Hello,

We sell pool equipment under our own brand and have it made under contract. Many of our customers have pools that a floor-only cleaner leaves with a dirty rim. We want a cordless cleaning robot that scrubs and filters on the floor, the walls and the waterline, and finds its own way. We expect to sell 20,000 a year.

It must run for 2.5 hours on a charge, at depths to 2.5 m, sealed to IP68. The water is at 5 to 35 °C, chlorinated or salted, with sand in it. It should drive at 10 m/min or more and draw at least 180 L/min through a clean filter. The filter should hold 3 L of dirt and stop grains of 0.2 mm. It charges from our existing charger, 25.2 V and 3 A, whose two-pole plug fits an M16 panel socket.

One person lifts it out by its handle, often still full of water, so the handle and all that holds it must stand a pull of 450 N. Dry, it may weigh 16 kg. Our carton leaves 560 x 450 x 280 mm for it.

Emptying the filter and renewing the worn scrubbing surface must need no tools. No rod of 5.5 mm may reach the pump's blades, and everything must stop when the owner opens the robot. From the pool's edge one should see whether it is working.

We can pay 240 euros ex works, battery included and charger excluded. The maker is a plastics moulder with an assembly hall. He has no two-shot presses. His small machine shop can drill, bore and turn, but not cut gears. Assembly is by hand.

Please send us a concept with its reasoning, and tell us plainly what still has to be proved.

Kind regards,
Product management, pool care

The designer's answer:

**What a wall asks of a robot**

On the floor almost anything drives. On a wall, the robot's weight in water must be carried by friction, and only the pump can press it on. So the weight in water must be a few newtons, whatever the dry mass. The other hard cases are a 450 N pull on the handle, 2.5 m of water on every seal (24.5 kPa), and sand in all outer bearings.

**Tracks, with the filter ahead of the pump**

Four driven wheels would touch the tiles in four short patches. Two tracks, 44 mm wide on axles 368 mm apart, grip along the whole run, so I take tracks.

Water enters under the hull through a slot of 150 x 25 mm and rises into the basket. It passes the mesh, then the axial pump, and leaves upward through eight slots of 3 x 168 mm in the lid. A filter behind the pump would send leaves and grit through an impeller with 1 mm at its tips. The upward jets also press the robot down: at 215 L/min through 4,000 mm² they leave at 0.9 m/s, and 3.6 kg/s x 0.9 m/s gives about 3 N.

The dry box lies in front, with the battery at its bottom, and the basket behind it. Eleven floats of closed-cell foam fill rooms where no water needs to flow, three of them high in the lid so that the robot rights itself. Gaps and holes under the large roofs let the air out, so that it sinks.

**One motor a side for track and brush**

A separate brush motor would add a gearbox, a shaft through the box and two seals. At 240 euros I leave it out. Each front wheel instead carries an inner ring gear of 60 teeth, module 1.5. A pinion of 12 drives it, and a pinion of 20 takes the brush's motion from the same ring, at three times the wheel's speed and in the same sense. The brush, Ø95, then sweeps at 31 m/min over tiles that pass at under 12, and throws dirt back toward the inlet.

A motor on the ring pinion's own axis would stand 11 mm too far forward for the hull's front wall. A transfer step of 18:26 moves it back by 30 mm. The ratio is 26/18 x 60/12 = 7.2, so 0.55 N m at 250 rpm gives 4.0 N m at 34.6 rpm before gear losses. The brush takes 0.3 x 3 = 0.9 N m of that, which leaves about 3 N m, or 56 N of pull at the track's pitch radius of 53.5 mm. Climbing needs far less; the rest is for grit and leaves.

As the maker cannot cut gears, all of them are moulded acetal. A sintered stainless dog with play joins each motor shaft to its pinion, so box and track frame needn't line up exactly.

**A track without a tensioner**

The axles stand 6.4 mm further apart than the free EPDM track allows. That stretches it by 1.2 %, or about 35 N in each run. New, it stays taut up to 70 N of pull, above the rated 56 N. Rubber relaxes, and losing a fifth uses up that margin, so the aged tension must be measured, and the stretch raised to suit. A sprung idler would hold at a jam too, but costs a slide and a spring a side, in sand. Wheels run on keyed HDPE bushings, lubricated by water.

**One dry box, three shafts**

Separate housings for motors, battery and electronics would need sealed cables between them. One box of filled PBT holds them all, and no cable crosses a moving joint. At 2.5 m the water presses its lid shut, over the area inside the gasket, with 24.5 kPa x 189 x 128 mm = 590 N. Sixteen screws keep the EPDM cord squeezed by 22 %.

Each of the three shafts has two greased lip seals. The motor's nose is piloted in line with them, so bracket tolerances don't load the lips. The pump motor, 50 W, hangs in a cast 316 head that stands in the inflow and gives its heat to the water.

The charger's 25.2 V fixes six lithium-ion cells in series. Four in parallel give 10.4 Ah at 22.2 V, or 231 Wh.

**A handle on a lid that opens**

A handle on the hull would stand in the way of the opening lid. I put it on the lid, and the lid must then carry the robot. The pull acts 125 mm behind the hinge and 151 mm ahead of the latch, so the latch takes 450 x 125/276 = 204 N and each hinge pin 123 N. Magnets can't hold that; they only keep the lid from rattling. A sprung acetal bolt covers the lid's tongue by 4 mm. The load runs from the handle through four screws into a filled PBT liner, and the ASA lid above it is only a cover.

A magnet in the liner works a Hall switch in the box, which shuts off all three motors when the lid opens. The guard over the impeller has slots of less than 5 mm. With the basket out, a rod could still come at the blades from under the deck, so a second guard, with slots of 4.1 mm, is moulded into the deck's shroud below them.

**What the mouldings are made of**

At 20,000 a year, moulds pay for nearly every plastic piece. Filled PBT takes up little water and carries the loads: hull, deck, frames, box. ASA stands the sun and makes the white shell. Without two-shot presses, coloured inlays and light lenses are separate pieces, bonded in, and the gasket is a loose ring.

The exceptions save money. The brush cores are sawn PVC pipe, the motor brackets stamped galvanised steel inside the dry box, and the filter mesh is bought woven. Seven rubber strips clothe each brush half. Their studs pull out by hand.

**Bought parts and leads**

Motors, battery, seals, switch, charge socket, relief valve, roof light and two ultrasonic sensors are bought. Front lights and sensors plug into four M8 sockets on the box's turrets, and the roof light is fed from the left front light. The other leads stay inside, with slack to lift the box's lid.

**Order of assembly and service**

The box is built and closed on the bench, then tested under vacuum through its valve. It is lowered between ribs in the hull and screwed from below. Brush halves, frames, gears and wheels follow from each side; the tracks are stretched on before their flanges. Deck, impeller, guard, basket and lid come next, and fascia and rear cap last, after the lights are plugged in. The owner needs only the latch, the basket and the brush strips.

**The check**

The model that follows doesn't yet have the changes asked for below, and mustn't be released without them: added foam, mesh over the basket cover's slots, faster motor windings, a low-loss switch for charging, and a lower current limit or sprung idlers.

- Size: met. 502 x 409 x 252 mm over brush, track covers and handle, in the carton's 560 x 450 x 280 mm.
- Mass: met at the specified 14.35 kg, of 16 kg allowed. The pieces add up to an estimated 12.7 kg.
- Walls and waterline: missed until more foam is in, then to be tested. The estimate is 4.2 N of weight in water against 4.5 N of grip with the pack low, which is thin, and the second guard can use that up. At the full 14.35 kg it would weigh up to 16 N more and could fail to climb, so the first article is weighed in water. More foam must bring it down to 3 N: 0.105 L for each newton, which is 0.13 L by the estimate and up to 1.8 L in all. Room for it, in places that keep the robot level, must still be worked out. So must the skirt's suction, as the jets' 3 N alone can't give 4.5 N of grip, and the lift lost at the waterline, where 47.5 mm of nose, half the brush, rises out.
- Running time: to be tested. 231 Wh lasts 2.7 h at 85 W, but 2.4 h if all motors draw their rated 4.3 A. Above 92 W the 2.5 h are missed, and the pack must grow.
- Speed: to be tested. It is 11.6 m/min at the motors' rated speed and about 10.8 at 22.2 V, but may fall below 10 near the end of the charge. At rated load it does so below 20.7 V, so the motors need a faster winding.
- Flow: to be tested; estimated at 215 L/min, and 200 at 22.2 V, both before what the second guard costs. At 20 V just the required 180 is left, so the pump motor too must be wound faster.
- Filter: volume met, about 3.8 L. Grains of 0.2 mm: missed until the cover's two slots are closed, then to be tested. The mesh of 180 µm stops them. The cover's two hooks stand 0.3 mm off the basket's wall, over their windows, and would let them by, so a patch of the same mesh, 26 x 18 mm, is welded over each window from outside. It is welded on slack, as a finger must press the hook in through it by 2 mm. Over each hook the cover has a slot of 15.8 x 2.8 mm, through which the mould forms the barb. It opens 0.6 mm inside the basket's wall and still lets grains out under the lid, so a patch of the same mesh, 22 x 7 mm, must be welded over each slot from above.
- Depth and IP68: to be tested, with sand. The lip seals are wearing parts, pressed into the box and the pump head.
- Water and temperature: to be tested, above all acetal in chlorine.
- Lifting at 450 N: to be tested by a pull on the finished lid.
- Blades out of reach: met, with the basket in place or out. The lid's switch doesn't notice a missing basket, but the second guard's slots of 4.1 mm, and the 1 mm between it and the pump head, stop a rod of 5.5 mm under the deck. This guard costs some flow and with it grip on the wall, where 3 % less flow already takes the 4.5 N down to 4.2 N, and 10 % less, all that the flow can spare at 22.2 V, to 3.6 N. So flow and climbing are both tested with it in place.
- Stop on opening: to be tested. The Hall switch cuts all three motors, but at what angle of the lid isn't shown.
- Charger: socket met, M16 with two poles for 5 A. Full charge missed: the cells need 6 x 4.2 V = 25.2 V, but a diode before them takes part of it; a low-loss switch must replace it.
- No tools: to be tested, for the basket's hooks, which must let go by hand through their mesh without tearing it, and for the brush strips, whose new studs must be pushed in from outside. The fins reach only 0.5 mm below the tracks, which is all they may wear; how long that lasts must be tested.
- Finding its way: to be tested, with gyroscope and two forward sensors.
- Visible state: met on the floor by the angles; brightness in full sun to be tested. Four lit keys on each side of the front show it only from ahead, so a third light stands in the fascia's roof. Light leaves the water only if it rises at more than 41°. The handle, 47 mm higher and 156 mm behind, hides the roof light only below 17°, so it shows from every side.
- Cost: not costed, so 240 euros isn't shown; that must be done before release. Shared motors, the plain stretched track, moulded gears and pipe cores serve it.

One more point stays open: at a jam the motors can pull over 70 N, and the track's slack run then hangs until the controller stops the motors. The bridges' limit of 1.8 A must come down, or the idler be sprung.

design.py (build123d, millimetres) builds the pieces and their assembly, and ends with product, the parts list, where each made piece names the folder of its shop programs. Its other words: bodies: what moves as one, the first standing still; joins: how the copies of a body hold; joints: a tree, each at 0 in the pose drawn; after: joints that move first; holds_by: the pair that keeps a setting, or hand, or load; flexible: thin and springy; stops: copies that meet at the end of a range; couples: gears, screws, belts and cables; rolls: how it runs on the floor; springs: their two ends; cables: drawn only; order: each copy with the way it comes from, and how far; show: about six seconds of the product at work; comes_out: pulls right out; along: threaded on before the wire is fixed; in_place: wound, tied or threaded where it sits; limbs: a latch, tab or flap that bends as part of its piece; yearly: how many are made in a year; spec: the ratings, loads, sizes and flows of such a product; drives: what moves each axis. Part 1 of 4:

FILE: design.py
"""Cordless tracked pool cleaning robot. The brush is at -y, and the robot's own left is +x."""
import math
from functools import cache
from itertools import accumulate

from build123d import *


SIDES = (1, -1)
DRAFT, CORE_DRAFT = 0.75, 0.6
WALL, SHELL_WALL, HULL_WALL, BOX_WALL = 2.5, 3, 4, 4.5
SEAM = 0.5
SHUT_OFF = 3.5  # the lean of an edge along which a mould's cavity shuts on its core
AIR_D, AIR_GAP = 4, 6  # holes and gaps that let the air out, so that the robot sinks


def polar(r, angle, centre=(0, 0)):
    return (centre[0] + r * math.cos(math.radians(angle)), centre[1] + r * math.sin(math.radians(angle)))


def paired(*places):
    """Each place and its twin across the centre line."""
    return [(s * p[0], *p[1:]) for p in places for s in SIDES]


def lean(height, draft=DRAFT):
    return height * math.tan(math.radians(draft))


# Screws for plastics: shank, length, pilot, clearance hole, boss
BIG, MID, SMALL = (4.2, 16, 3.4, 4.7, 9), (3.5, 16, 2.9, 4, 7.5), (2.9, 9.5, 2.3, 3.3, 6)
PILOT, CLEAR, BOSS = 2, 3, 4

# Tracks. Along the axles, places count outward from the track frame's inner face.
FRAME_X, FRAME_T, FRAME_R = 156, 3.5, 48.5
TRACK_R, CLEAT_H, BAND_T, LUG_H = 60, 3, 7, 4
TRACK_FROM, TRACK_TO, LUG_FROM, LUG_TO = 1, 45, 22, 36
BAND_R = TRACK_R - CLEAT_H - BAND_T
SPROCKET_TEETH, RUN_TEETH = 40, 43
TRACK_PITCH = 2 * math.pi * (BAND_R + BAND_T / 2) / SPROCKET_TEETH
TRACK_Y, TRACK_HALF = 2, RUN_TEETH * TRACK_PITCH / 2
# The wheels stand TRACK_STRETCH further apart than the free track: 1.2 % of strain and 35 N in EPDM of 80 Shore A, so it goes slack only above 70 N of pull.
TRACK_STRETCH = 6.4  # the track is drawn at its free length
AXLE_Y, AXLE_Z = TRACK_HALF + TRACK_STRETCH / 2, TRACK_R
WHEEL_FROM, WEB_FROM, WEB_TO, WHEEL_TO, HUB_TO, GUIDE_TO = 5.3, 18.5, 21.5, 36.5, 33.5, 35
WHEEL_FLANGE_T, FLANGE_BORE, FLANGE_SCREW_R, IDLER_GATE_R = 2.5, 64, 37, 44
BUSHING_D, STUB_D, STUB_KEY, STUB_RIB, STUB_SHOULDER, STUB_TO = 22, 17, 19, 2.6, 16.5, 34
DISC_D, DISC_T, CATCH_W, CATCH, CATCH_RAMP, TAB_W = 40, 3, 6, 0.85, 0.6, 14
COVER_R, COVER_FROM, COVER_TO, COVER_WALL, SCOOP_DEPTH, BEAD_W, BEAD_H = 49, 40, 48.5, 3, 2, 5, 0.5
UPPER_SCOOP = ((-192, 37), (-167, 31), (-137, 19), (-113, 10), (-88, 6), (-60, 6), (0, 9), (60, 11), (98, 15), (119, 23), (137, 33), (160, 43))
LOWER_SCOOP = ((-168, -43), (-140, -34), (-116, -27), (-92, -23), (-19, -21), (36, -19), (81, -18), (118, -21), (144, -30), (178, -43))
SILL_Z, SILL_TO = 24, -21
FRAME_SCREWS = ((-148, 42), (-70, 35), (-70, 85), (160, 60), (70, 35), (70, 85))

# Gears, 20 degrees
MODULE, BACKLASH, RING_SHIFT = 1.5, 0.3, 0.3
RING_TEETH, RING_PINION_TEETH, BRUSH_PINION_TEETH, TRANSFER_TEETH, MOTOR_PINION_TEETH = 60, 12, 20, 26, 18
GEAR_FROM, GEAR_TO, TRANSFER_FROM, TRANSFER_TO = 5.5, 17.5, -18.5, -6.5
JOURNAL_D, BUSH_D, BUSH_FROM, BUSH_FLANGE, BUSH_NOSE, BUSH_BARB = 14, 18, -6, 1.5, 1.5, 0.3
PINION_HEX, KEYED_PLAY, DOG_HEX, DOG_PLAY, MOTOR_HUB_D = 9, 0.2, 15, 0.5, 22.6
BRIDGE_FROM, BRIDGE_TO, BRIDGE_FOOT, BRIDGE_R, BRIDGE_BUSH = -22.4, -19.2, -16.4, 31, -16.5
RING_PINION_ANGLE, MOTOR_ANGLE = 20, 23
WHEEL_AT = (TRACK_Y - AXLE_Y, AXLE_Z)
RING_PINION_AT = polar(MODULE * (RING_TEETH - RING_PINION_TEETH) / 2, RING_PINION_ANGLE, WHEEL_AT)
MOTOR_AT = polar(MODULE * (TRANSFER_TEETH + MOTOR_PINION_TEETH) / 2, MOTOR_ANGLE, RING_PINION_AT)

# Brush
BRUSH_D, FIN_ROWS, FIN_TUFTS, MAT_FROM, MAT_TO = 95, 28, 29, 10, 126
BRUSH_REACH = 0.5  # the brush is set down until it scrubs, with a light touch that leaves the robot's few newtons to the tracks
BRUSH_ARM = MODULE * (RING_TEETH - BRUSH_PINION_TEETH) / 2
BRUSH_ANGLE = 180 + math.degrees(math.asin((AXLE_Z - BRUSH_D / 2 + BRUSH_REACH) / BRUSH_ARM))
BRUSH_AT = polar(BRUSH_ARM, BRUSH_ANGLE, WHEEL_AT)
CORE_D, CORE_WALL, MAT_WALL = 63, 4.7, 3.5  # PVC pipe 63 PN16
MATS, MAT_GAP, MAT_STUDS, FIN_ROOT, FIN_TIP, SLIT_W, SLIT_DEPTH = 7, 0.4, (17, 44, 72, 99), 1.6, 1.1, 1, 8
FLANGE_D, FLANGE_T, RING_D, RING_T, HUB_D, HUB_FROM = 78, 5, 74, 5, 56, -19
SHAFT_HEX, SHAFT_PIN_D, SHAFT_FROM, SHAFT_SHOULDER, SHAFT_TO = 8, 7, 0.4, 7.5, 161.5
SUPPORT_T, SUPPORT_SCREWS, PLUG_AIR_R = 8, (-184, -168), 20

# White shell. An outline in plan: half width, front, rear, front corner, rear corner.
SHELL_Z, SHELL_LEAN = 121, 0.025
FOOT, EAVE = (155, -249, 220, 54, 40), (147, -234, 198, 59, 58)
CREASE_Z = (134, 134, 134, 134, 134, 134.5, 136, 142, 154, 163, 167, 169, 172, 176, 180, 182, 183, 184, 185, 185, 185, 185, 185, 185, 185)
LEDGE = [0] * 9 + [0.1, 0.3] + [0.45] * 6 + [0.65] + [1] * 7  # how flat the shoulder above the crease lies
CROWN_Z, CROWN_Y = 209, 50
LID_EDGE, LID_REAR, CAP_SEAM_Y = (146.5, 196.5), 124, 157
LID_TAB_W, LID_TAB_REAR = 60, 140
LAP_Z, LAP_IN, LAP_PLAY = 192, 1.7, 0.2  # fascia and rear cap lap behind the side panels
VENT_X, VENT_W, VENT_FRONT, VENT_REAR = (92, 101, 110, 119), 3, -84, 84
LIGHT_X, LIGHT_Z, KEY, KEY_PITCH = 78, 181.5, 7.5, 10.6
ROOF_LIGHT_Y, ROOF_LIGHT_D = -188, 10
LENS_W, LENS_H, LENS_BOARD, LENS_BACK = 34, 24, -9, -15
SIDE_INLAY = ((-57, 129), (-47, 129), (-40, 136), (48, 136), (42, 141.5), (-45, 141.5))
INLAY_T, INLAY_SUNK, HANDLE_INLAY = 1.2, 0.7, (24, 5)
INLAY_GATE = (0, (SIDE_INLAY[3][1] + SIDE_INLAY[4][1]) / 2)  # on its back
STUB_WELL = (4.4, 0.8)  # room behind each inlay for the stub of its gate
PLINTH_W, PLINTH_L, PLINTH_R, PLINTH_Y, PLINTH_Z = 148, 180, 56, -11, 219
HANDLE_SPAN, HANDLE_W, HANDLE_Y, HANDLE_Z, HANDLE_T, HANDLE_LEG, HANDLE_R = 128, 30, -17, 251, 7.5, 10, 24
HANDLE_SCREWS, HANDLE_BOSS_D = paired((59, -6), (59, 6)), 7.2

# Hull
FLOOR_Z, TRAY_Z, DECK_Z = 14, 114, 165
LIP_Z, LIP_HALF, LIP_END, CHEEK_X, CHEEK_Z, CHEEK_R, RIM_SEAMS = 101, 116, (-239, -230), 148, 86, 42, (-116.5, 156)
FLOOR_TOP, TRAY_TOP, DECK_TOP = FLOOR_Z + HULL_WALL, TRAY_Z + HULL_WALL, DECK_Z + HULL_WALL
TUB_HALF, TUB_FRONT, TUB_REAR, TUB_R = 128, -154.5, 182, 5  # inside, at the floor
INLET_W, INLET_L, INLET_Y, COLLAR_Z = 150, 25, 45, 34
SEAL_T, SEAL_SQUEEZED, SEAL_W = 4, 2.8, 7
SKIRT_HALF, SKIRT_FRONT, SKIRT_REAR, SKIRT_Z, SKIRT_SLITS = 104, 16, 84, 3, (-78, -52, -26, 0, 26, 52, 78)
SKIRT_STUDS = [(0, 76), *paired((48, 76), (96, 76), (96, 24))]
DRAIN_Y, DRAIN_L, DRAIN_X, DRAIN_STUD_Y, FLAP_STUDS = 152, 22, (-60, -36, -12, 12, 36, 60), 133, (-60, 0, 60)
STUD_D, REAR_RIBS, SIDE_RIBS = 4, (-108, -78, -48, -24, 24, 48, 78, 108), (-88, -54, -20)
POST_Z, DECK_HALF = 168, 142
FASCIA_SCREWS, CAP_SCREWS = paired((141, -176), (36, -214)), paired((112, 199), (40, 199))
PANEL_SCREW_X, PANEL_SCREW_Y, PANEL_SCREW_Z, PANEL_TAB_T, PANEL_GATE_Y = 140, (-98, 28, 114), 146, 2, 8
DECK_SCREWS = paired((135.5, -132), (135.5, -10), (135.5, 90), (70, 189.5))
FASCIA_RIB_Y, FASCIA_RIB_Z, FASCIA_AIR_X, DECK_AIR_X = -160, 188, 90, 112
SONAR_X, SONAR_Y, SONAR_EARS, SONAR_DROP = 122, -200, (-13, 13), 10

# Lid, hinge and latch
HINGE_Y, HINGE_Z, HINGE_SEAM_R, ARM_X, ARM_W, PIN_D, PIN_L, LID_OPEN = -142, 192, 24, 100, 20, 5, 30, 100
PIN_FIT, PIN_PLAY, EYE_R, STOP_R = 4.95, 5.2, 5.6, 15
LINER_Z, LINER_HALF, LINER_FRONT, LINER_REAR, LINER_T, LINER_RIB_Z = 177, 128, -113, 119, 3.5, 201
LID_SCREWS = paired((72, -96), (78, 20), (72, 102))
MAGNETS, MAGNET_D, MAGNET_T, MAGNET_Z = paired((134.5, 70)), 10, 3, 174
TONGUE_W, TONGUE_REAR, TONGUE_T = 44, 136, 4
LATCH_W, LATCH_T, LATCH_FRONT, LATCH_REAR, LATCH_TRAVEL, THUMB_Y, THUMB_W, THUMB_T = 28, 7, 132, 162, 7, 150, 20, 4
LATCH_LAND, LATCH_RAMP = 0.6, 50  # the nose's edge, and the angle of the ramp above it
LATCH_RAIL_X, HOLD_DOWN_X = 4.25, 100
LATCH_Z = LINER_Z + TONGUE_T + 0.6
KEEPER_Z, KEEPER_SCREWS = LATCH_Z + LATCH_T + 0.3, paired((23, 147), (23, 173))
SPRING_D, SPRING_WIRE, SPRING_FITTED, SPRING_FREE = 6, 0.6, 18, 24
SPRING_Z = LATCH_Z + LATCH_T / 2

# Sealed box
BOX_Z, BOX_RIM, BOX_HALF, BOX_FRONT, BOX_REAR, BOX_R, BOX_FLANGE, BOX_LID_T = 19, 116, 91, -140.5, -19.5, 6, 13.5, 4
BOX_FLOOR, BOX_TOP = BOX_Z + BOX_WALL, BOX_RIM + BOX_LID_T
RIM_SCREWS = paired(*[(BOX_HALF + 9, y) for y in (-137, -96, -60, -23)], *[(x, y) for x in (24, 69) for y in (BOX_FRONT - 9, BOX_REAR + 9)])
CORD_D, GROOVE_W, GROOVE_DEPTH, GROOVE_OUT = 3, 4, 2.35, 3.5
POST_X, BRACKET_T = 76, 2
BRACKET_SCREW_Y, CLAMP_SCREW_Y, FOOT_SCREW_Y = (-92, -76), (-58, -36), (-124, -36)
BATTERY, BATTERY_PLAY = (140, 114, 40), 0.75  # the pack with its protection board and sleeve
PAD_T, PAD_SQUEEZED = 3, 2
CLAMP_Z, CLAMP_FRONT, CLAMP_REAR = BOX_FLOOR + BATTERY[2] + PAD_SQUEEZED, -95, -27
BOARD_W, BOARD_L, BOARD_T, BOARD_Y, BOARD_Z, BOARD_HOLES = 162, 68, 1.6, -61, 74, [*paired((58, -29), (58, 29)), (0, 4)]
SHAFT_D, SHAFT_FLAT, SEAT_D, SEAT_W = 8, 7, 22, 7  # lip seals 8 x 22 x 7
NOSE_D, NOSE_PLAY = 18, 0.04  # each motor's nose holds its output bearing, and is piloted in line with the seals
GEARMOTOR_D, GEARMOTOR_L, GEARMOTOR_X, GEARMOTOR_PCD, DRIVE_SEAT_X, DRIVE_SHAFT_TO, SOCKET_DEPTH = 36, 63, 84, 28, 98, 126.5, 10
PUMP_Y, PUMP_MOTOR_D, PUMP_MOTOR_Z, PUMP_MOTOR_TOP, PUMP_PCD, PUMP_FLANGE_T, PUMP_SEAT_Z, PUMP_SHAFT_TOP = -68, 50, 88, 136, 77, 3, 146, 173
HEAD_D, HEAD_T, DOME_D, DOME_TOP, HEAD_BOSS_D = 88, 5, 57, 140, 28
HEAD_RING, HEAD_CORD, HEAD_GROOVE = 62, 2.5, (3.3, 1.9)  # O-ring 62 x 2.5
IMPELLER_D, IMPELLER_HUB_D, IMPELLER_Z, BLADES, BLADE_Z, BLADE_SWEEP, BLADE_EDGE = 76, 36, 154, 4, 157, 48, 0.7
BLADE_PITCH, BLADE_T = (39, 27), (2.2, 1.6)  # at the hub, at the tip
SHROUD_D, SHROUD_Z, GUARD_BARS, GUARD_RINGS, GUARD_TOP = IMPELLER_D + 2, 149, 8, 2, 183
LOWER_RINGS, LOWER_RING_T = 3, 1.6  # the guard under the impeller
GUARD_SCREWS = [(0, PUMP_Y + s * 48) for s in SIDES]
TURRET, TURRET_TOP = ((86, -137), (86, -47), (47, -47), (47, -94), (33, -114), (33, -137)), DECK_Z - 0.5
SWITCH_AT, SOCKET_AT, VALVE_AT, SENSOR_AT = (66.5, -92), (66.5, -66), (-66.5, -92), (-66.5, -66)
LEAD_SOCKETS = paired((48, -124), (71, -124))  # lights, sonars
SWITCH_L, SOCKET_L, LEAD_SOCKET_L, LEAD_SOCKET_H, LEAD_PLUG_H, LEAD_PLUG_L, NUT_T, SENSOR = 35, 20, 14, 5, 15, 22, 3, (14, 18, 7)

# Basket
BASKET_W, BASKET_L, BASKET_Y, BASKET_Z, BASKET_WALL, BASKET_DRAFT, BASKET_R = 243, 124, 57, 21.5, 2, 1.5, 10
BASKET_TOP, THROAT_Z = DECK_TOP + WALL, COLLAR_Z + SEAL_SQUEEZED
MESH_FROM, MESH_TO, MESH_T, MESH_LAP, BAR = 34, 144, 0.3, 4, 8
LONG_WINDOWS, SHORT_WINDOWS = (4, 46), (2, 42)  # how many, how wide
HOOK_W, HOOK_Z, BARB, BARB_W, BARB_L = 18, 159, 1.6, 14, 8
HOOK_MESH = (26, 18)
GRIP_X, GRIP, GRIP_DEPTH = 22, (26, 104, 8), 20
FLAP_T, FLAP_W, FLAP_Z, FLAP_OPEN = 2, INLET_W + 8, THROAT_Z + BASKET_WALL, 60
INLET_STUD_Y, FLAP_ROOT, FLAP_END = INLET_Y - 24, INLET_Y - 18, INLET_Y + INLET_L / 2 + 4

# Floats of closed-cell bead foam, 30 kg/m3: they leave about 4 N of weight in water, which more foam must bring down to 3 N for the pump to hold the robot on a wall
REAR_FLOAT_FROM, REAR_FLOAT_Z, REAR_FLOAT_TOP = 128, 126, 152
FRONT_FLOAT_HALF, FRONT_FLOAT_FROM, FRONT_FLOAT_TO, FRONT_FLOAT_STEPS = 114, -235, -162, (160, 174, 186)
SIDE_FLOAT, SIDE_FLOAT_NOSE, SIDE_FLOAT_AT = (38, 86, 40), (52, 27), (109, -55)
SIDE_FLOAT_Z = DECK_Z - SIDE_FLOAT[2]
LID_FLOAT, LID_FLOATS = (36, 114, 21), [(x, 57) for x in (-39.5, 0, 39.5)]
FLOAT_EDGE = 2  # it clears the fillets of what a float lies on
TRACK_FLOAT_FROM, TRACK_FLOAT_TO, TRACK_FLOAT_OUT, RIB_TO, PLUG_HUB = -127, 122, 39.5, 8, 14


# Outlines and features

def disc(d):
    return Face(Wire.make_circle(d / 2))


def oblong(w, h, r=0):
    with BuildSketch() as s:
        RectangleRounded(w, h, r) if r else Rectangle(w, h)
    return s.face()


def span(x0, x1, y0, y1, r=0):
    return oblong(x1 - x0, y1 - y0, r).translate(((x0 + x1) / 2, (y0 + y1) / 2, 0))


def figure(*points):
    face = Face(Wire.make_polygon(points))
    return face if face.normal_at().Z > 0 else -face


def hexagon(flats):
    return figure(*[polar(flats / math.sqrt(3), 60 * k) for k in range(6)])


def flatted(d, across):
    """A round with one flat, at +x."""
    x = across - d / 2
    y = math.sqrt(d * d / 4 - x * x)
    return Face(Wire([Edge.make_three_point_arc((x, y), (-d / 2, 0), (x, -y)), Edge.make_line((x, -y), (x, y))]))


def stadium(r):
    with BuildSketch() as s:
        SlotCenterToCenter(2 * TRACK_HALF, 2 * r)
    return s.face()


def drawn(outline, start, end, draft=DRAFT):
    """The outline drawn from height start to end, narrowing by the draft."""
    base = outline.translate((0, 0, start))
    if not draft:
        return Solid.extrude(base, (0, 0, end - start))
    tip = base.outer_wire().offset_2d(-lean(abs(end - start), draft), kind=Kind.INTERSECTION)
    return Solid.make_loft([base.outer_wire(), tip.translate((0, 0, end - start))], ruled=True)


def pad(outline, start, end, at=((0, 0),), on=Plane.XY, draft=DRAFT, mode=Mode.ADD):
    """A drafted extrusion at each place (x, y or x, y, turn) on the plane."""
    solid = drawn(outline, start, end, draft)
    add([solid.moved(on.location * Location((p[0], p[1], 0), p[2] if len(p) > 2 else 0)) for p in at], mode=mode)


def pocket(outline, start, end, at=((0, 0),), on=Plane.XY, draft=DRAFT):
    pad(outline, start, end, at, on, draft, Mode.SUBTRACT)


def hole(d, start, end, at=((0, 0),), on=Plane.XY):
    pocket(disc(d), start, end, at, on, 0)


def pilot(screw, start, end, at=((0, 0),), on=Plane.XY):
    """A cored hole for a thread-forming screw; it has its size halfway down."""
    pocket(disc(screw[PILOT] + lean(abs(end - start), CORE_DRAFT)), start, end, at, on, CORE_DRAFT)


def clearance(screw, start, end, at=((0, 0),), on=Plane.XY):
    pocket(disc(screw[CLEAR]), start, end, at, on, -CORE_DRAFT)


def turned(*points, mode=Mode.ADD, at=(0, 0)):
    """A profile of (radius, height) revolved about z."""
    with BuildSketch(Plane.XZ.shift_origin((0, 0, 0))) as s:
        Polygon(*points, align=None)
    revolve(s.sketch.translate((*at, 0)), Axis((*at, 0), (0, 0, 1)), mode=mode)


def round_off(part, z, r):
    """Fillets the outer edges of the faces that lie at height z."""
    fillet([e for f in part.faces().filter_by(Plane.XY) if abs(f.center().Z - z) < 1e-4 for e in f.outer_wire().edges()], r)


def is_inside_corner(edge, face, other):
    """Whether the other face rises sharply from this one at the edge, which runs as it does in this face."""
    at = edge @ 0.5
    return face.normal_at(at).cross(edge % 0.5).dot(other.normal_at(at)) > 0.5


def round_in(part, r, where=lambda at: True, among=Select.LAST):
    """Fillets the inside corners that the last feature has left."""
    sides = {edge: [] for edge in part.edges(among) if where(edge @ 0.5)}
    for face in part.faces():
        for edge in face.edges():
            sides.get(edge, []).append((edge, face))
    fillet([edge for (edge, face), (_, other) in (pair for pair in sides.values() if len(pair) == 2) if is_inside_corner(edge, face, other)], r)


def level(z):
    return lambda at: abs(at.Z - z) < 1e-3


def spokes(count, r=0, first=0):
    return [(*polar(r, a), a) for a in (first + 360 * k / count for k in range(count))]


def side_plane(s):
    """Its x is the product's y (mirrored on the right), its y is up, and it faces outward."""
    return Plane(origin=(0, 0, 0), x_dir=(0, s, 0), z_dir=(s, 0, 0))


def across(s, places):
    return [(s * y, z) for y, z in places]


def gear_outline(teeth, shift, thin, tip, root):
    """Involute teeth, one centred on +x; thin is taken off each flank."""
    pitch_r, angle = MODULE * teeth / 2, math.radians(20)
    base_r, involute = pitch_r * math.cos(angle), lambda a: math.tan(a) - a
    half = (math.pi / 4 + shift * math.tan(angle)) * MODULE / pitch_r - thin / pitch_r
    flank = lambda r: math.degrees(half + involute(angle) - involute(math.acos(min(base_r / r, 1))))
    low = max(root, base_r)
    mid, edges = (low + tip) / 2, []
    for a in (360 * k / teeth for k in range(teeth)):
        up, down = ([polar(r, a + way * flank(r)) for r in (low, mid, tip)] for way in (-1, 1))
        feet = [polar(root, a + way * flank(low)) for way in (-1, 1)]
        edges += [Edge.make_line(feet[0], up[0])] if low > root else []
        edges += [Edge.make_three_point_arc(*up), Edge.make_line(up[2], down[2]), Edge.make_three_point_arc(*down[::-1])]
        edges += [Edge.make_line(down[0], feet[1])] if low > root else []
        edges.append(Edge.make_line(feet[1], polar(root, a + 360 / teeth - flank(low))))
    return Wire(edges)


def gear(teeth, shift, start, end, inner=False):
    """Moulded teeth with their draft; inner gives the room inside a ring gear."""
    r, d = MODULE * (teeth / 2 + shift), lean(abs(end - start), CORE_DRAFT)
    thin, tip, root = (-BACKLASH / 4 - d, r + 1.25 * MODULE + d, r - 0.9 * MODULE + d) if inner else (BACKLASH / 4, r + MODULE, r - 1.25 * MODULE)
    return Solid.make_loft([gear_outline(teeth, shift, thin + k, tip - k, root - k).translate((0, 0, z)) for k, z in ((0, start), (d, end))], ruled=True)


# The white skin

def plan(half, front, rear, r_front, r_rear, bow=5):
    """Stations on half an outline, from the middle of the bowed front to the middle of the rear."""
    sx, rx, y0, y1 = half - r_front, half - r_rear, front + bow + r_front, rear - r_rear
    return [*[(sx * f, front + bow * f * f) for f in (0, 0.3, 0.6, 0.85)], *[polar(r_front, a, (sx, y0)) for a in (-83, -67, -50, -33, -16, -2)],
            *[(half, y0 + (y1 - y0) * f) for f in (0.05, 0.14, 0.3, 0.5, 0.7, 0.86, 0.95)],
            *[polar(r_rear, a, (rx, y1)) for a in (2, 22, 45, 68, 88)], *[(rx * f, rear) for f in (0.85, 0.5, 0)]]


def inset(outline, d):
    return tuple(v + d * way for v, way in zip(outline, (-1, 1, -1, -1, -1)))


def crown(x, y):
    return CROWN_Z - 8 * (x / 150) ** 2 - (7 * ((CROWN_Y - y) / 280) ** 2 if y < CROWN_Y else 11 * ((y - CROWN_Y) / 140) ** 2.5)


def ring(points):
    base = plan(*FOOT)
    knots, halves = [0, *accumulate(map(math.dist, base, base[1:]))], []
    for s in SIDES:
        p = [Vector(s * x, y, z) for x, y, z in points]
        ways = [Vector((p[i].X - p[i - 1].X) / (knots[i] - knots[i - 1]), 0, 0) for i in (1, -1)]
        halves.append(Edge.make_spline(p, ways, parameters=knots, scale=False))
    return halves


def skinned(bands):
    """A solid lofted through bands of rings: smooth within a band, creased between them."""
    faces = [f for band in bands for k in (0, 1) for f in Shell.make_loft([Wire([r[k]]) for r in band]).faces()]
    return Solid(Shell([*faces, Face(Wire(bands[0][0])), Face(Wire(bands[-1][-1]))])).fix()


def girdle(*levels):
    """A solid on the shell's outline, through (height, inset) levels."""
    rings = [ring([(*p, z) for p in plan(*inset(FOOT, d))]) for z, d in levels]
    return skinned(list(zip(rings, rings[1:])))


@cache
def skin(wall=0.0):
    """The outer body of the shell, or what lies a wall inside it."""
    mix = lambda a, b, f: tuple(u + (v - u) * f for u, v in zip(a, b))
    foot = [(*p, SHELL_Z - 4 * abs(wall)) for p in plan(*inset(FOOT, wall - 4 * abs(wall) * SHELL_LEAN))]
    crease = [(*plan(*inset(FOOT, wall + (z - SHELL_Z) * SHELL_LEAN))[k], z - wall * (0.2 + 0.7 * LEDGE[k])) for k, z in enumerate(CREASE_Z)]
    eave = [(*p, crown(*p) - 3.5 - wall * 0.55) for p in plan(*inset(EAVE, wall * 0.85))]
    step = [mix(mix(c, e, 0.15), (*mix(c, e, 0.7)[:2], c[2] + 2), f) for c, e, f in zip(crease, eave, LEDGE)]
    arris = [(*p, crown(*p) - 1 - wall * 0.85) for p in plan(*inset(EAVE, 2.8 + wall * 0.5))]
    brow = plan(*inset(EAVE, 8 + wall * 0.15))
    top = [[(*(q := mix((0, 20), p, f)), (crown(*q) if f > 0.2 else CROWN_Z) - wall) for p in brow] for f in (1, 0.85, 0.68, 0.5, 0.32, 0.14)]
    foot, crease, step, eave, arris, *top = map(ring, (foot, crease, step, eave, arris, *top))
    return skinned([(foot, crease), (crease, step), (step, eave), (eave, arris, top[0]), top])


def fascia_zone(grow=0.0):
    """All in front of the front seam, which is rounded about the lid's hinge."""
    r, hinge = HINGE_SEAM_R + grow, (HINGE_Y, HINGE_Z)
    foot, arc = (HINGE_Y + r + lean(HINGE_Z - 90, 1), 90), [polar(r, a, hinge) for a in (1, 30, 60)]
    rest = [arc[2], (HINGE_Y, 260), (-300, 260), (-300, 90), foot, arc[0]]
    outline = Face(Wire([Edge.make_three_point_arc(*arc), *map(Edge.make_line, rest, rest[1:])]))
    return drawn(outline, -200, 200, 0).moved(Plane.YZ.location)


def top_zone(front, rear, grow=0.0):
    """All that lies between the seams along the side panels' upper edges."""
    x, z = LID_EDGE[0] + grow * math.sqrt(2), LID_EDGE[1]
    return drawn(figure((x + 40, z + 40), (-x - 40, z + 40), (-x + 50, z - 50), (x - 50, z - 50)), -rear, -front, 0).moved(Plane.XZ.location)


def cap_zone(grow=0.0):
    """All behind the side panels."""
    y = CAP_SEAM_Y - grow
    return drawn(figure((y - lean(70, 1), 90), (300, 90), (300, 260), (y + lean(100, 1), 260)), -200, 200, 0).moved(Plane.YZ.location)


def lid_plan(grow=0.0):
    tab = LID_TAB_W / 2 + grow
    return drawn(figure((-200, -200), (200, -200), (200, LID_REAR + grow), (tab + 8, LID_REAR + grow), (tab, LID_TAB_REAR + grow),
                        (-tab, LID_TAB_REAR + grow), (-tab - 8, LID_REAR + grow), (-200, LID_REAR + grow)), 100, 260, 0)


def lap(way, depth=LAP_IN, grow=0.0):
    """All that lies a depth under the skin in a wedge behind the front seam (way 1), or before the rear one (-1). The wedge runs out at LAP_Z."""
    y = (HINGE_Y + HINGE_SEAM_R if way > 0 else CAP_SEAM_Y + SEAM) + way * grow
    edge = [(y + way * lean(LAP_Z - z, SHUT_OFF), z) for z in (SHELL_Z - grow, LAP_Z + 2)]
    wedge = drawn(figure(*edge, *[(y - 6 * way, z) for _, z in edge[::-1]]), -200, 200, 0).moved(Plane.YZ.location)
    return skin(depth).intersect(wedge).solids()[0]


def hollow(zone, *less, tongue=None):
    """The part of the shell's wall that lies in a zone."""
    room = zone.cut(*less) if less else zone
    body = Solid(skin().intersect(room).solids()[0].wrapped)
    return (body.fuse(tongue) if tongue else body).cut(skin(SHELL_WALL))


def hanging_bosses(places, foot, screw):
    """Screw bosses that reach from the skin down to the height foot."""
    for x, y in places:
        boss = drawn(disc(screw[BOSS]), foot, CROWN_Z, -CORE_DRAFT).translate((x, y, 0))
        add(boss.intersect(skin(SHELL_WALL / 2)).solids())
        under = min(p.Z for p, _ in skin(SHELL_WALL).find_intersection_points(Axis((x, y, 0), (0, 0, 1))) if p.Z > foot)
        pilot(screw, foot, under - 1, [(x, y)])


@cache
def light_seat(s):
    """Where a lens lies behind the fascia: a plane that faces outward, level, and the fascia's slope there."""
    point, normal = min(skin(SHELL_WALL).find_intersection_points(Axis((s * LIGHT_X, 0, LIGHT_Z), (0, 1, 0))), key=lambda hit: hit[0].Y)
    out = Vector(normal.X, normal.Y, 0).normalized()
    return Plane(origin=point, x_dir=Vector(0, 0, 1).cross(out), z_dir=out), normal.Z / math.hypot(normal.X, normal.Y)


def panel_face(s):
    """The side panel's outer face; places on it count from the floor."""
    return Plane(origin=(s * (FOOT[0] + SHELL_Z * SHELL_LEAN), 0, 0), x_dir=(0, s, 0), z_dir=(s, 0, SHELL_LEAN))


def tub(grow, z):
    """The tub's inner outline at height z, grown outward."""
    d = grow + lean(z - FLOOR_TOP)
    return span(-TUB_HALF - d, TUB_HALF + d, TUB_FRONT - d, TUB_REAR + d, TUB_R + d)


def box_outline(grow):
    return span(-BOX_HALF - grow, BOX_HALF + grow, BOX_FRONT - grow, BOX_REAR + grow, BOX_R + grow)


def basket_outline(grow, z=BASKET_TOP):
    d = grow - lean(BASKET_TOP - z, BASKET_DRAFT)
    return oblong(BASKET_W + 2 * d, BASKET_L + 2 * d, BASKET_R + d)


KEYS = [(a * KEY_PITCH / 2, b * KEY_PITCH / 2) for a in SIDES for b in SIDES]
PANEL_SCREWS = paired(*[(PANEL_SCREW_X, y) for y in PANEL_SCREW_Y])


# Shell

def key_window():
    return oblong(KEY + 0.8, KEY + 0.5, 1.8)


def make_fascia():
    with BuildPart() as p:
        add(hollow(fascia_zone(), tongue=lap(1)))
        hanging_bosses(FASCIA_SCREWS, POST_Z, BIG)
        gaps = [drawn(oblong(AIR_GAP, 4), FASCIA_RIB_Z, CROWN_Z, 2).translate((s * FASCIA_AIR_X, FASCIA_RIB_Y, 0)) for s in SIDES]  # they let the air past the rib
        rib = drawn(span(-150, 150, FASCIA_RIB_Y - 0.7, FASCIA_RIB_Y + 0.7), FASCIA_RIB_Z, CROWN_Z, -CORE_DRAFT).intersect(skin(SHELL_WALL / 2)).solids()[0]
        add(rib.cut(*gaps))
        for s in SIDES:
            seat = light_seat(s)[0].origin
            pocket(key_window(), -seat.Y - 4, -seat.Y + 8, [(seat.X + a, LIGHT_Z + b) for a, b in KEYS], Plane.XZ, 0)
        hole(ROOF_LIGHT_D + 0.2, 190, 215, [(0, ROOF_LIGHT_Y)])
    return p.part


def make_rear_cap():
    with BuildPart() as p:
        add(hollow(cap_zone().fuse(top_zone(LID_REAR - 10, CAP_SEAM_Y + 10)), lid_plan(SEAM), tongue=lap(-1)))
        round_in(p, SHELL_WALL / 2, lambda at: at.Y > CAP_SEAM_Y + 10)
        hanging_bosses(CAP_SCREWS, POST_Z - 4, BIG)
        pocket(oblong(THUMB_W + 2, 2 * (THUMB_Y + THUMB_T + LATCH_TRAVEL + 1 - LID_TAB_REAR), 2), 190, 215, [(0, LID_TAB_REAR)], draft=0)  # for the latch
    return p.part


def panel_tab(s):
    """A tab with two cheeks; it lies on a boss of the hull and is screwed from above."""
    root, tip, on = FOOT[0], PANEL_SCREW_X - 5.5, side_plane(s).shift_origin((0, 0, PANEL_SCREW_Z))
    with BuildPart() as p:
        pad(span(-7.5, 7.5, -2, 14), root, tip, on=on)
        pocket(span(-6.2, 6.2, PANEL_TAB_T, 16), tip, root, on=on, draft=CORE_DRAFT)
        split(bisect_by=Plane.XY.offset(PANEL_SCREW_Z))
        split(bisect_by=Plane((s * tip, 0, PANEL_SCREW_Z + 3), z_dir=(-s, 0, 2)), keep=Keep.BOTTOM)
        clearance(BIG, PANEL_SCREW_Z + 3, PANEL_SCREW_Z, [(s * PANEL_SCREW_X, 0)])
    return p.part


def side_panel(s):
    with BuildPart() as p:
        add(hollow(drawn(span(-200, 200, 90, 260), 120, 200, 0).moved(side_plane(s).location), fascia_zone(SEAM), cap_zone(SEAM), top_zone(-250, 250, SEAM)))
        add([lap(way, LAP_IN - LAP_PLAY, SEAM) for way in SIDES], mode=Mode.SUBTRACT)
        tab = panel_tab(s)
        add([solid for y in PANEL_SCREW_Y for solid in tab.translate((0, y, 0)).intersect(skin(SHELL_WALL / 2)).solids()])
        pocket(inlay_outline(s, 0.1), -INLAY_SUNK, 1, on=panel_face(s), draft=0)
        pocket(disc(STUB_WELL[0]), -INLAY_SUNK, -INLAY_SUNK - STUB_WELL[1], [INLAY_GATE], panel_face(s), 20)
    return p.part


def make_left_panel():
    return side_panel(1)


def make_right_panel():
    return side_panel(-1)


def inlay_outline(s, grow=0.0):
    outline = figure(*across(s, SIDE_INLAY))
    outline = outline.fillet_2d(1, outline.vertices())
    return Face(outline.outer_wire().offset_2d(grow)) if grow else outline


def make_left_inlay():
    with BuildPart() as p:
        pad(inlay_outline(1), -INLAY_SUNK, INLAY_T - INLAY_SUNK, draft=0)
    return p.part


def make_right_inlay():
    with BuildPart() as p:
        add(mirror(make_left_inlay(), Plane.YZ, mode=Mode.PRIVATE))
    return p.part


def make_light_lens():
    """A cup with four keys; its face slopes as the fascia does."""
    slope = light_seat(1)[1]
    face = lambda z: Plane(origin=(0, 0, z), z_dir=(0, slope, 1))
    with BuildPart() as p:
        pad(oblong(LENS_W, LENS_H, 3), LENS_BACK, 6)
        split(bisect_by=face(-0.45), keep=Keep.BOTTOM)
        keys = [drawn(oblong(KEY, KEY, 1.6), -4, 6, CORE_DRAFT).translate((a, b, 0)) for a, b in KEYS]
        add([k.split(face(SHELL_WALL - 0.2), Keep.BOTTOM) for k in keys])
        add(drawn(oblong(LENS_W - 6, LENS_H - 4.4, 1), LENS_BACK, 6).split(face(-2.2), Keep.BOTTOM), mode=Mode.SUBTRACT)
        pocket(oblong(LENS_W - 3.2, LENS_H - 3.2, 1.4), LENS_BACK, LENS_BOARD)
    return p.part


LIGHT_BOARD = (LENS_W - 3.8, LENS_H - 3.8)


def make_light_board():
    with BuildPart() as p:
        pad(oblong(*LIGHT_BOARD, 1.5), 0, BOARD_T, draft=0)
    return p.part


def make_potting():
    with BuildPart() as p:
        pad(oblong(LENS_W - 3.2, LENS_H - 3.2, 1.4), LENS_BACK, LENS_BOARD - BOARD_T)
    return p.part


# Lid

TOWER = (16, 28, 7)
TOWERS = paired((HANDLE_SCREWS[0][0], HANDLE_Y))


def make_lid():
    with BuildPart() as p:
        add(hollow(top_zone(-200, 200).intersect(lid_plan()).solids()[0], fascia_zone(SEAM)))
        hanging_bosses(LID_SCREWS, LINER_Z + LINER_T, BIG)
        pocket(oblong(VENT_W, VENT_REAR - VENT_FRONT, VENT_W / 2 - 0.1), 190, 215, paired(*[(x, (VENT_FRONT + VENT_REAR) / 2) for x in VENT_X]), draft=0)
        pocket(oblong(TOWER[0] + 0.6, TOWER[1] + 0.6, TOWER[2]), 195, 215, TOWERS, draft=0)
    return p.part


ARM_IN, ARM_OUT, ARM_FRONT, ARM_KNEE, ARM_ROOT, ARM_WALL = HINGE_SEAM_R + 1.5, HINGE_SEAM_R + 11.5, 10.8, 14.5, 7.5, 3
ARM_CORE = ((-7.5, -31.5), (-7.5, -23), (-11.5, -14.5), (-10, -5), (-6, 0), (-4, -4.5), (-7, -9.5), (-8.5, -17.5), (-2.5, -26), (-2.5, -32))
HINGE_PINS = [(HINGE_Y, HINGE_Z), (HINGE_Y + STOP_R, HINGE_Z)]  # the pivot and the stop


def arm_outline():
    """The swan neck, seen along its pin; it passes under the fascia as the lid rises."""
    rear = math.sqrt(ARM_OUT ** 2 - (HINGE_Z - LINER_Z) ** 2)
    stem = figure((-EYE_R, EYE_R), (1.5 - ARM_KNEE, -4), (-ARM_KNEE, LINER_Z - HINGE_Z), (-ARM_FRONT, DECK_TOP - HINGE_Z), (0.4 - ARM_FRONT, -ARM_OUT),
                  (EYE_R + 0.5, -ARM_OUT), (EYE_R, EYE_R))
    with BuildSketch() as s:
        Circle(ARM_OUT)
        Circle(ARM_IN, mode=Mode.SUBTRACT)
        add(span(0, rear, -50, -ARM_ROOT), mode=Mode.INTERSECT)
        add(stem.fillet_2d(EYE_R - 0.5, stem.vertices().group_by(Axis.Y)[-1]))
        Circle(ARM_OUT, mode=Mode.INTERSECT)
    return s.face().translate((HINGE_Y, HINGE_Z, 0))


def arm_crook():
    """The hollow of the neck, whose floor meets the stop pin when the lid stands open."""
    floor = [polar(PIN_D / 2 + lean(ARM_W + 1), -LID_OPEN - 90, polar(STOP_R + r, -LID_OPEN)) for r in (-4, 2.5)]
    return figure((EYE_R + 1.5, -EYE_R), (-1, -EYE_R - 0.6), *floor, (0.5, 1.1 - ARM_IN), (EYE_R + 1.5, 1.1 - ARM_IN)).translate((HINGE_Y, HINGE_Z, 0))


def liner_outline(grow=0.0):
    return span(-LINER_HALF - grow, LINER_HALF + grow, LINER_FRONT - grow, LINER_REAR + grow, 12 + grow)


def liner_moulding():
    """The tray under the lid: it leads the pump's flow to the vents, and the handle's load to hinge and latch."""
    floor = LINER_Z + LINER_T
    with BuildPart() as p:
        pad(liner_outline(), LINER_Z, CROWN_Z)
        pocket(liner_outline(-3.2), floor, CROWN_Z + 1, draft=-DRAFT)
        round_in(p, LINER_T / 2)
        add(skin(SHELL_WALL + 0.3), mode=Mode.INTERSECT)
        pad(oblong(*TOWER), floor, PLINTH_Z - WALL, TOWERS)
        round_in(p, LINER_T / 2)
        pad(span(-TOWERS[0][0], TOWERS[0][0], -1.3, 1.3), floor, LINER_RIB_Z, [(0, HANDLE_Y + 4)], draft=CORE_DRAFT)
        round_in(p, 1.4, lambda at: at.Z < LINER_RIB_Z - 1)
        pad(span(-1.3, 1.3, HANDLE_Y + 4, LINER_REAR - 1), floor, LINER_RIB_Z, paired((TONGUE_W / 2 - 2, 0), (TOWERS[0][0], 0)), draft=CORE_DRAFT)
        round_in(p, 1.2, lambda at: at.Z < LINER_RIB_Z - 1)
        pocket(oblong(TOWER[0] - 5.4, TOWER[1] - 5.4, TOWER[2] - 2.7), LINER_Z, PLINTH_Z - WALL - LINER_T, TOWERS)
        hole(MID[CLEAR], PLINTH_Z - 8, PLINTH_Z, [(x, HANDLE_Y + y) for x, y in HANDLE_SCREWS])
        pad(span(-TONGUE_W / 2, TONGUE_W / 2, LINER_REAR - 2, TONGUE_REAR, 1), LINER_Z, LINER_Z + TONGUE_T)
        gusset = drawn(span(-1.3, 1.3, LINER_REAR - 2, TONGUE_REAR - 1), floor, floor + 16, CORE_DRAFT).split(Plane((0, TONGUE_REAR - 1, floor + 4), z_dir=(0, 3, 4)), Keep.BOTTOM)
        add([gusset.translate((s * (TONGUE_W / 2 - 2), 0, 0)) for s in SIDES])
        pad(oblong(18, MAGNET_D + 4, 2), LINER_Z, floor, [(x - math.copysign(5, x), y) for x, y in MAGNETS])
        pad(disc(MAGNET_D + 4), MAGNET_Z, floor, [*MAGNETS, SENSOR_AT])
        pocket(disc(MAGNET_D + 0.2), MAGNET_Z, MAGNET_Z + MAGNET_T + 0.2, [*MAGNETS, SENSOR_AT])
        knee = drawn(span(-1.3, 1.3, LINER_FRONT + 2, LINER_FRONT + 60), floor, floor + 16, CORE_DRAFT).split(Plane((0, LINER_FRONT + 60, floor + 1), z_dir=(0, 1, 4)), Keep.BOTTOM)
        add([knee.translate((x + s * (ARM_W / 2 - 2), 0, 0)) for x in (ARM_X, -ARM_X) for s in SIDES])  # they lead the necks' moment into the floor
        round_in(p, 0.8, level(floor))
        pad(oblong(2.4, 30), LINER_Z, BASKET_TOP + BASKET_WALL + 0.2, paired((HOLD_DOWN_X, INLET_Y)))  # they hold the basket on its seal
        neck = span(-ARM_W / 2, ARM_W / 2, HINGE_Y - ARM_OUT, 0)
        neck = drawn(neck, LINER_Z, 210, CORE_DRAFT).fuse(drawn(neck, LINER_Z, 140, CORE_DRAFT)).intersect(drawn(arm_outline(), -ARM_W, ARM_W, 0).moved(Plane.YZ.location)).solids()[0]
        for s in SIDES:
            on = Plane.YZ.offset(s * ARM_X)
            add(neck.translate((s * ARM_X, 0, 0)))
            for groove in arm_grooves():
                pocket(groove, s * (ARM_W / 2 + 1), s * (ARM_WALL - ARM_W / 2), on=on)
            pocket(arm_crook(), s * (ARM_W / 2 + 1), -s * (ARM_W / 2 + 1), on=on)
            pocket(disc(PIN_D), s * (ARM_W / 2 + 1), s * (ARM_WALL - ARM_W / 2), HINGE_PINS[:1], on)
        hole(IMPELLER_D + 3, LINER_Z, floor, [(0, PUMP_Y)])
        hole(BIG[CLEAR], LINER_Z, floor, LID_SCREWS)
    return p.part


def make_lid_liner():
    with BuildPart() as p:
        add(liner_moulding())
        hole(PIN_PLAY, -ARM_X - ARM_W, ARM_X + ARM_W, [(HINGE_Y, HINGE_Z)], Plane.YZ)
    return p.part


def arm_grooves():
    """They core out the neck's bow and its stem from the side."""
    with BuildSketch() as s:
        Circle(ARM_OUT - ARM_WALL)
        Circle(ARM_IN + ARM_WALL, mode=Mode.SUBTRACT)
        add(span(0, LINER_FRONT - HINGE_Y - 0.5, -50, -ARM_ROOT - ARM_WALL - 1), mode=Mode.INTERSECT)
    return [outline.translate((HINGE_Y, HINGE_Z, 0)) for outline in (s.face(), figure(*ARM_CORE))]


def plinth_body(wall=0.0):
    levels = ((198 - wall, -0.5), (PLINTH_Z - 3 - wall * 0.7, 1.5), (PLINTH_Z - wall, 7.5 - wall * 0.8))
    return Solid.make_loft([oblong(PLINTH_W - 2 * (d + wall), PLINTH_L - 2 * (d + wall), PLINTH_R - d - wall).outer_wire().translate((0, PLINTH_Y, z)) for z, d in levels], ruled=True)


def make_plinth():
    with BuildPart() as p:
        add(plinth_body())
        add(plinth_body(WALL), mode=Mode.SUBTRACT)
        round_in(p, WALL / 2)
        add(skin(-SEAM), mode=Mode.SUBTRACT)
        pad(oblong(1.4, PLINTH_L - 30), PLINTH_Z - WALL, PLINTH_Z - 8, [(x, PLINTH_Y) for x in (-26, 0, 26)])
        round_in(p, 0.6, level(PLINTH_Z - WALL))
        hole(MID[CLEAR], PLINTH_Z - WALL, PLINTH_Z, [(x, HANDLE_Y + y) for x, y in HANDLE_SCREWS])
        hole(AIR_D, PLINTH_Z - WALL, PLINTH_Z, [(x, y + (HANDLE_W + AIR_D) / 2) for x, y in TOWERS])  # they let the air out behind the handle's legs
    return p.part


def arch(half, top, r, below=0.0, draft=2):
    """An arch standing on z = 0, its legs leaning in."""
    tip = half - lean(top, draft)
    outline = figure((-half - lean(below, draft), -below), (half + lean(below, draft), -below), (tip, top), (-tip, top))
    return drawn(outline.fillet_2d(r, outline.vertices().group_by(Axis.Y)[-1]), -HANDLE_W, HANDLE_W, 0).moved(Plane.XZ.location)


def bow(wall=0.0):
    high = HANDLE_Z - PLINTH_Z
    with BuildPart() as p:
        add(arch(HANDLE_SPAN / 2 - wall, high - wall, HANDLE_R - wall))
        pad(oblong(2 * HANDLE_SPAN, HANDLE_W - 2 * wall), 0, 2 * high, draft=1.5, mode=Mode.INTERSECT)
        fillet([e for e in p.edges() if e.center().Z > 0.1 and abs(e.position_at(0).Y - e.position_at(1).Y) < 5], 3 - wall)
    return p.part


def finger_room(grow=0.0):
    return arch(HANDLE_SPAN / 2 - HANDLE_LEG + grow, HANDLE_Z - PLINTH_Z - HANDLE_T + grow, HANDLE_R - HANDLE_LEG + grow, 1, 3)


def make_handle():
    high = HANDLE_Z - PLINTH_Z
    with BuildPart() as p:
        add(bow())
        add(bow(2.3), mode=Mode.SUBTRACT)
        for x, y in HANDLE_SCREWS:
            add(drawn(disc(HANDLE_BOSS_D), 0, high, -CORE_DRAFT).translate((x, y, 0)).intersect(bow(1)).solids())
        add(finger_room(), mode=Mode.SUBTRACT)
        pilot(MID, 0, 14, HANDLE_SCREWS)
        pocket(oblong(HANDLE_INLAY[0] + 0.2, HANDLE_INLAY[1] + 0.2, 1.6), high - INLAY_SUNK, high, draft=0)
        pad(disc(STUB_WELL[0] + 4), high - 2, high - 2.3 - STUB_WELL[1], draft=30)
        pocket(disc(STUB_WELL[0]), high - INLAY_SUNK, high - INLAY_SUNK - STUB_WELL[1], draft=20)
    return p.part


def make_handle_grip():
    """Closes the handle from below."""
    with BuildPart() as p:
        add(finger_room(2))
        add(bow(2.3), mode=Mode.INTERSECT)
        add(finger_room(), mode=Mode.SUBTRACT)
        pocket(disc(HANDLE_BOSS_D + 0.1), 0, HANDLE_Z - PLINTH_Z, HANDLE_SCREWS, draft=-CORE_DRAFT)
    return p.part


def make_handle_inlay():
    with BuildPart() as p:
        pad(oblong(*HANDLE_INLAY, 1.5), 0, INLAY_T, draft=0)
    return p.part


def make_latch():
    """A bolt with a ramp for the closing lid and a tab for the thumb."""
    top = LATCH_Z + LATCH_T
    foot, head = (polar(along, LATCH_RAMP, (LATCH_FRONT, LATCH_Z + LATCH_LAND)) for along in (-1, 2 * LATCH_T))
    with BuildPart() as p:
        pad(span(-LATCH_W / 2, LATCH_W / 2, LATCH_FRONT, LATCH_REAR, 1), LATCH_Z, top)
        pocket(figure(foot, head, (foot[0], head[1])), -LATCH_W, LATCH_W, on=Plane.YZ, draft=0)
        pocket(span(-3, 3, LATCH_FRONT + 5, LATCH_REAR - 3, 1), LATCH_Z, top - 3, [(x, 0) for x in (-8.5, 0, 8.5)])
        pad(span(-THUMB_W / 2, THUMB_W / 2, THUMB_Y, THUMB_Y + THUMB_T, 1), top, crown(0, THUMB_Y) + 1)
    return p.part

def make_latch_keeper():
    """Holds the bolt down; the ends of its slot are the bolt's stops."""
    with BuildPart() as p:
        pad(span(-29, 29, TONGUE_REAR + 3, LATCH_REAR + SPRING_FITTED + 3, 4), KEEPER_Z, KEEPER_Z + LINER_T)
        pocket(span(-THUMB_W / 2 - 0.4, THUMB_W / 2 + 0.4, THUMB_Y, THUMB_Y + THUMB_T + LATCH_TRAVEL, 0.5), KEEPER_Z, KEEPER_Z + LINER_T, draft=0)
        hole(MID[CLEAR], KEEPER_Z, KEEPER_Z + LINER_T, KEEPER_SCREWS)
    return p.part


def make_latch_spring():
    with BuildPart() as p:
        pad(disc(SPRING_D), 0, SPRING_FITTED, draft=0)
        hole(SPRING_D - 2 * SPRING_WIRE, 0, SPRING_FITTED)
    return p.part


# Hull and deck

def hull_cheeks():
    """The walls that sweep down at the front corners, and the lip between them."""
    with BuildPart() as p:
        add(girdle((CHEEK_Z, 2.6), (TRAY_Z + 1, 1.9)))
        add(girdle((CHEEK_Z - 1, 4.8), (TRAY_Z, 5.4)), mode=Mode.SUBTRACT)
        round_in(p, 1.8, level(TRAY_Z))
        add([drawn(span(-1.7, 1.7, LIP_END[0], LIP_END[1]), TRAY_Z + 1, LIP_Z - 1).translate((s * (LIP_HALF - 3.6), 0, 0)) for s in SIDES])  # the lip's ends turn back
        pad(figure((-300, TRAY_Z + 2), (-172, TRAY_Z + 2), (-178, CHEEK_Z - 2), (-300, CHEEK_Z - 2)), -200, 200, on=Plane.YZ, draft=0, mode=Mode.INTERSECT)
        for s in SIDES:
            with BuildSketch(Plane.XZ) as notch:
                with BuildLine():
                    tip, corner, top = (s * CHEEK_X, CHEEK_Z - 1), (s * (LIP_HALF - 2), LIP_Z), (s * LIP_HALF, TRAY_Z - 0.5)
                    Polyline(tip, (0, CHEEK_Z - 1), (0, LIP_Z), corner, top)
                    RadiusArc(top, tip, s * CHEEK_R)
                make_face()
                fillet(min(notch.vertices(), key=lambda v: math.dist((v.X, v.Y), corner)), 3)
            extrude(notch.sketch, amount=300, both=True, mode=Mode.SUBTRACT)
    return p.part


HULL_RIM = SHELL_Z - 0.3
WELL_D, FASCIA_HOOKS, HOOK_REACH, GUIDE_L = 9.6, FASCIA_SCREWS[2:], 9.5, 8


def slot(wide, long):
    """Round about the origin, and square at its end toward -y."""
    r = wide / 2
    corners = ((-r, 0), (-r, -long), (r, -long), (r, 0))
    return Face(Wire([Edge.make_three_point_arc((r, 0), (0, r), (-r, 0)), *map(Edge.make_line, corners, corners[1:])]))


def hook_outline(grow=0.0):
    return slot(WELL_D + 5.4 + 2 * grow, HOOK_REACH + grow)


def behind_hook_face(solid):
    """The open face of a hook leans back."""
    return solid.split(Plane((0, -HOOK_REACH, TRAY_Z), z_dir=(0, 1, -lean(1, SHUT_OFF))))


def hook_room(grow=0.0):
    return behind_hook_face(drawn(slot(WELL_D + 0.6 + 2 * grow, HOOK_REACH + 1), TRAY_Z, POST_Z - HULL_WALL))
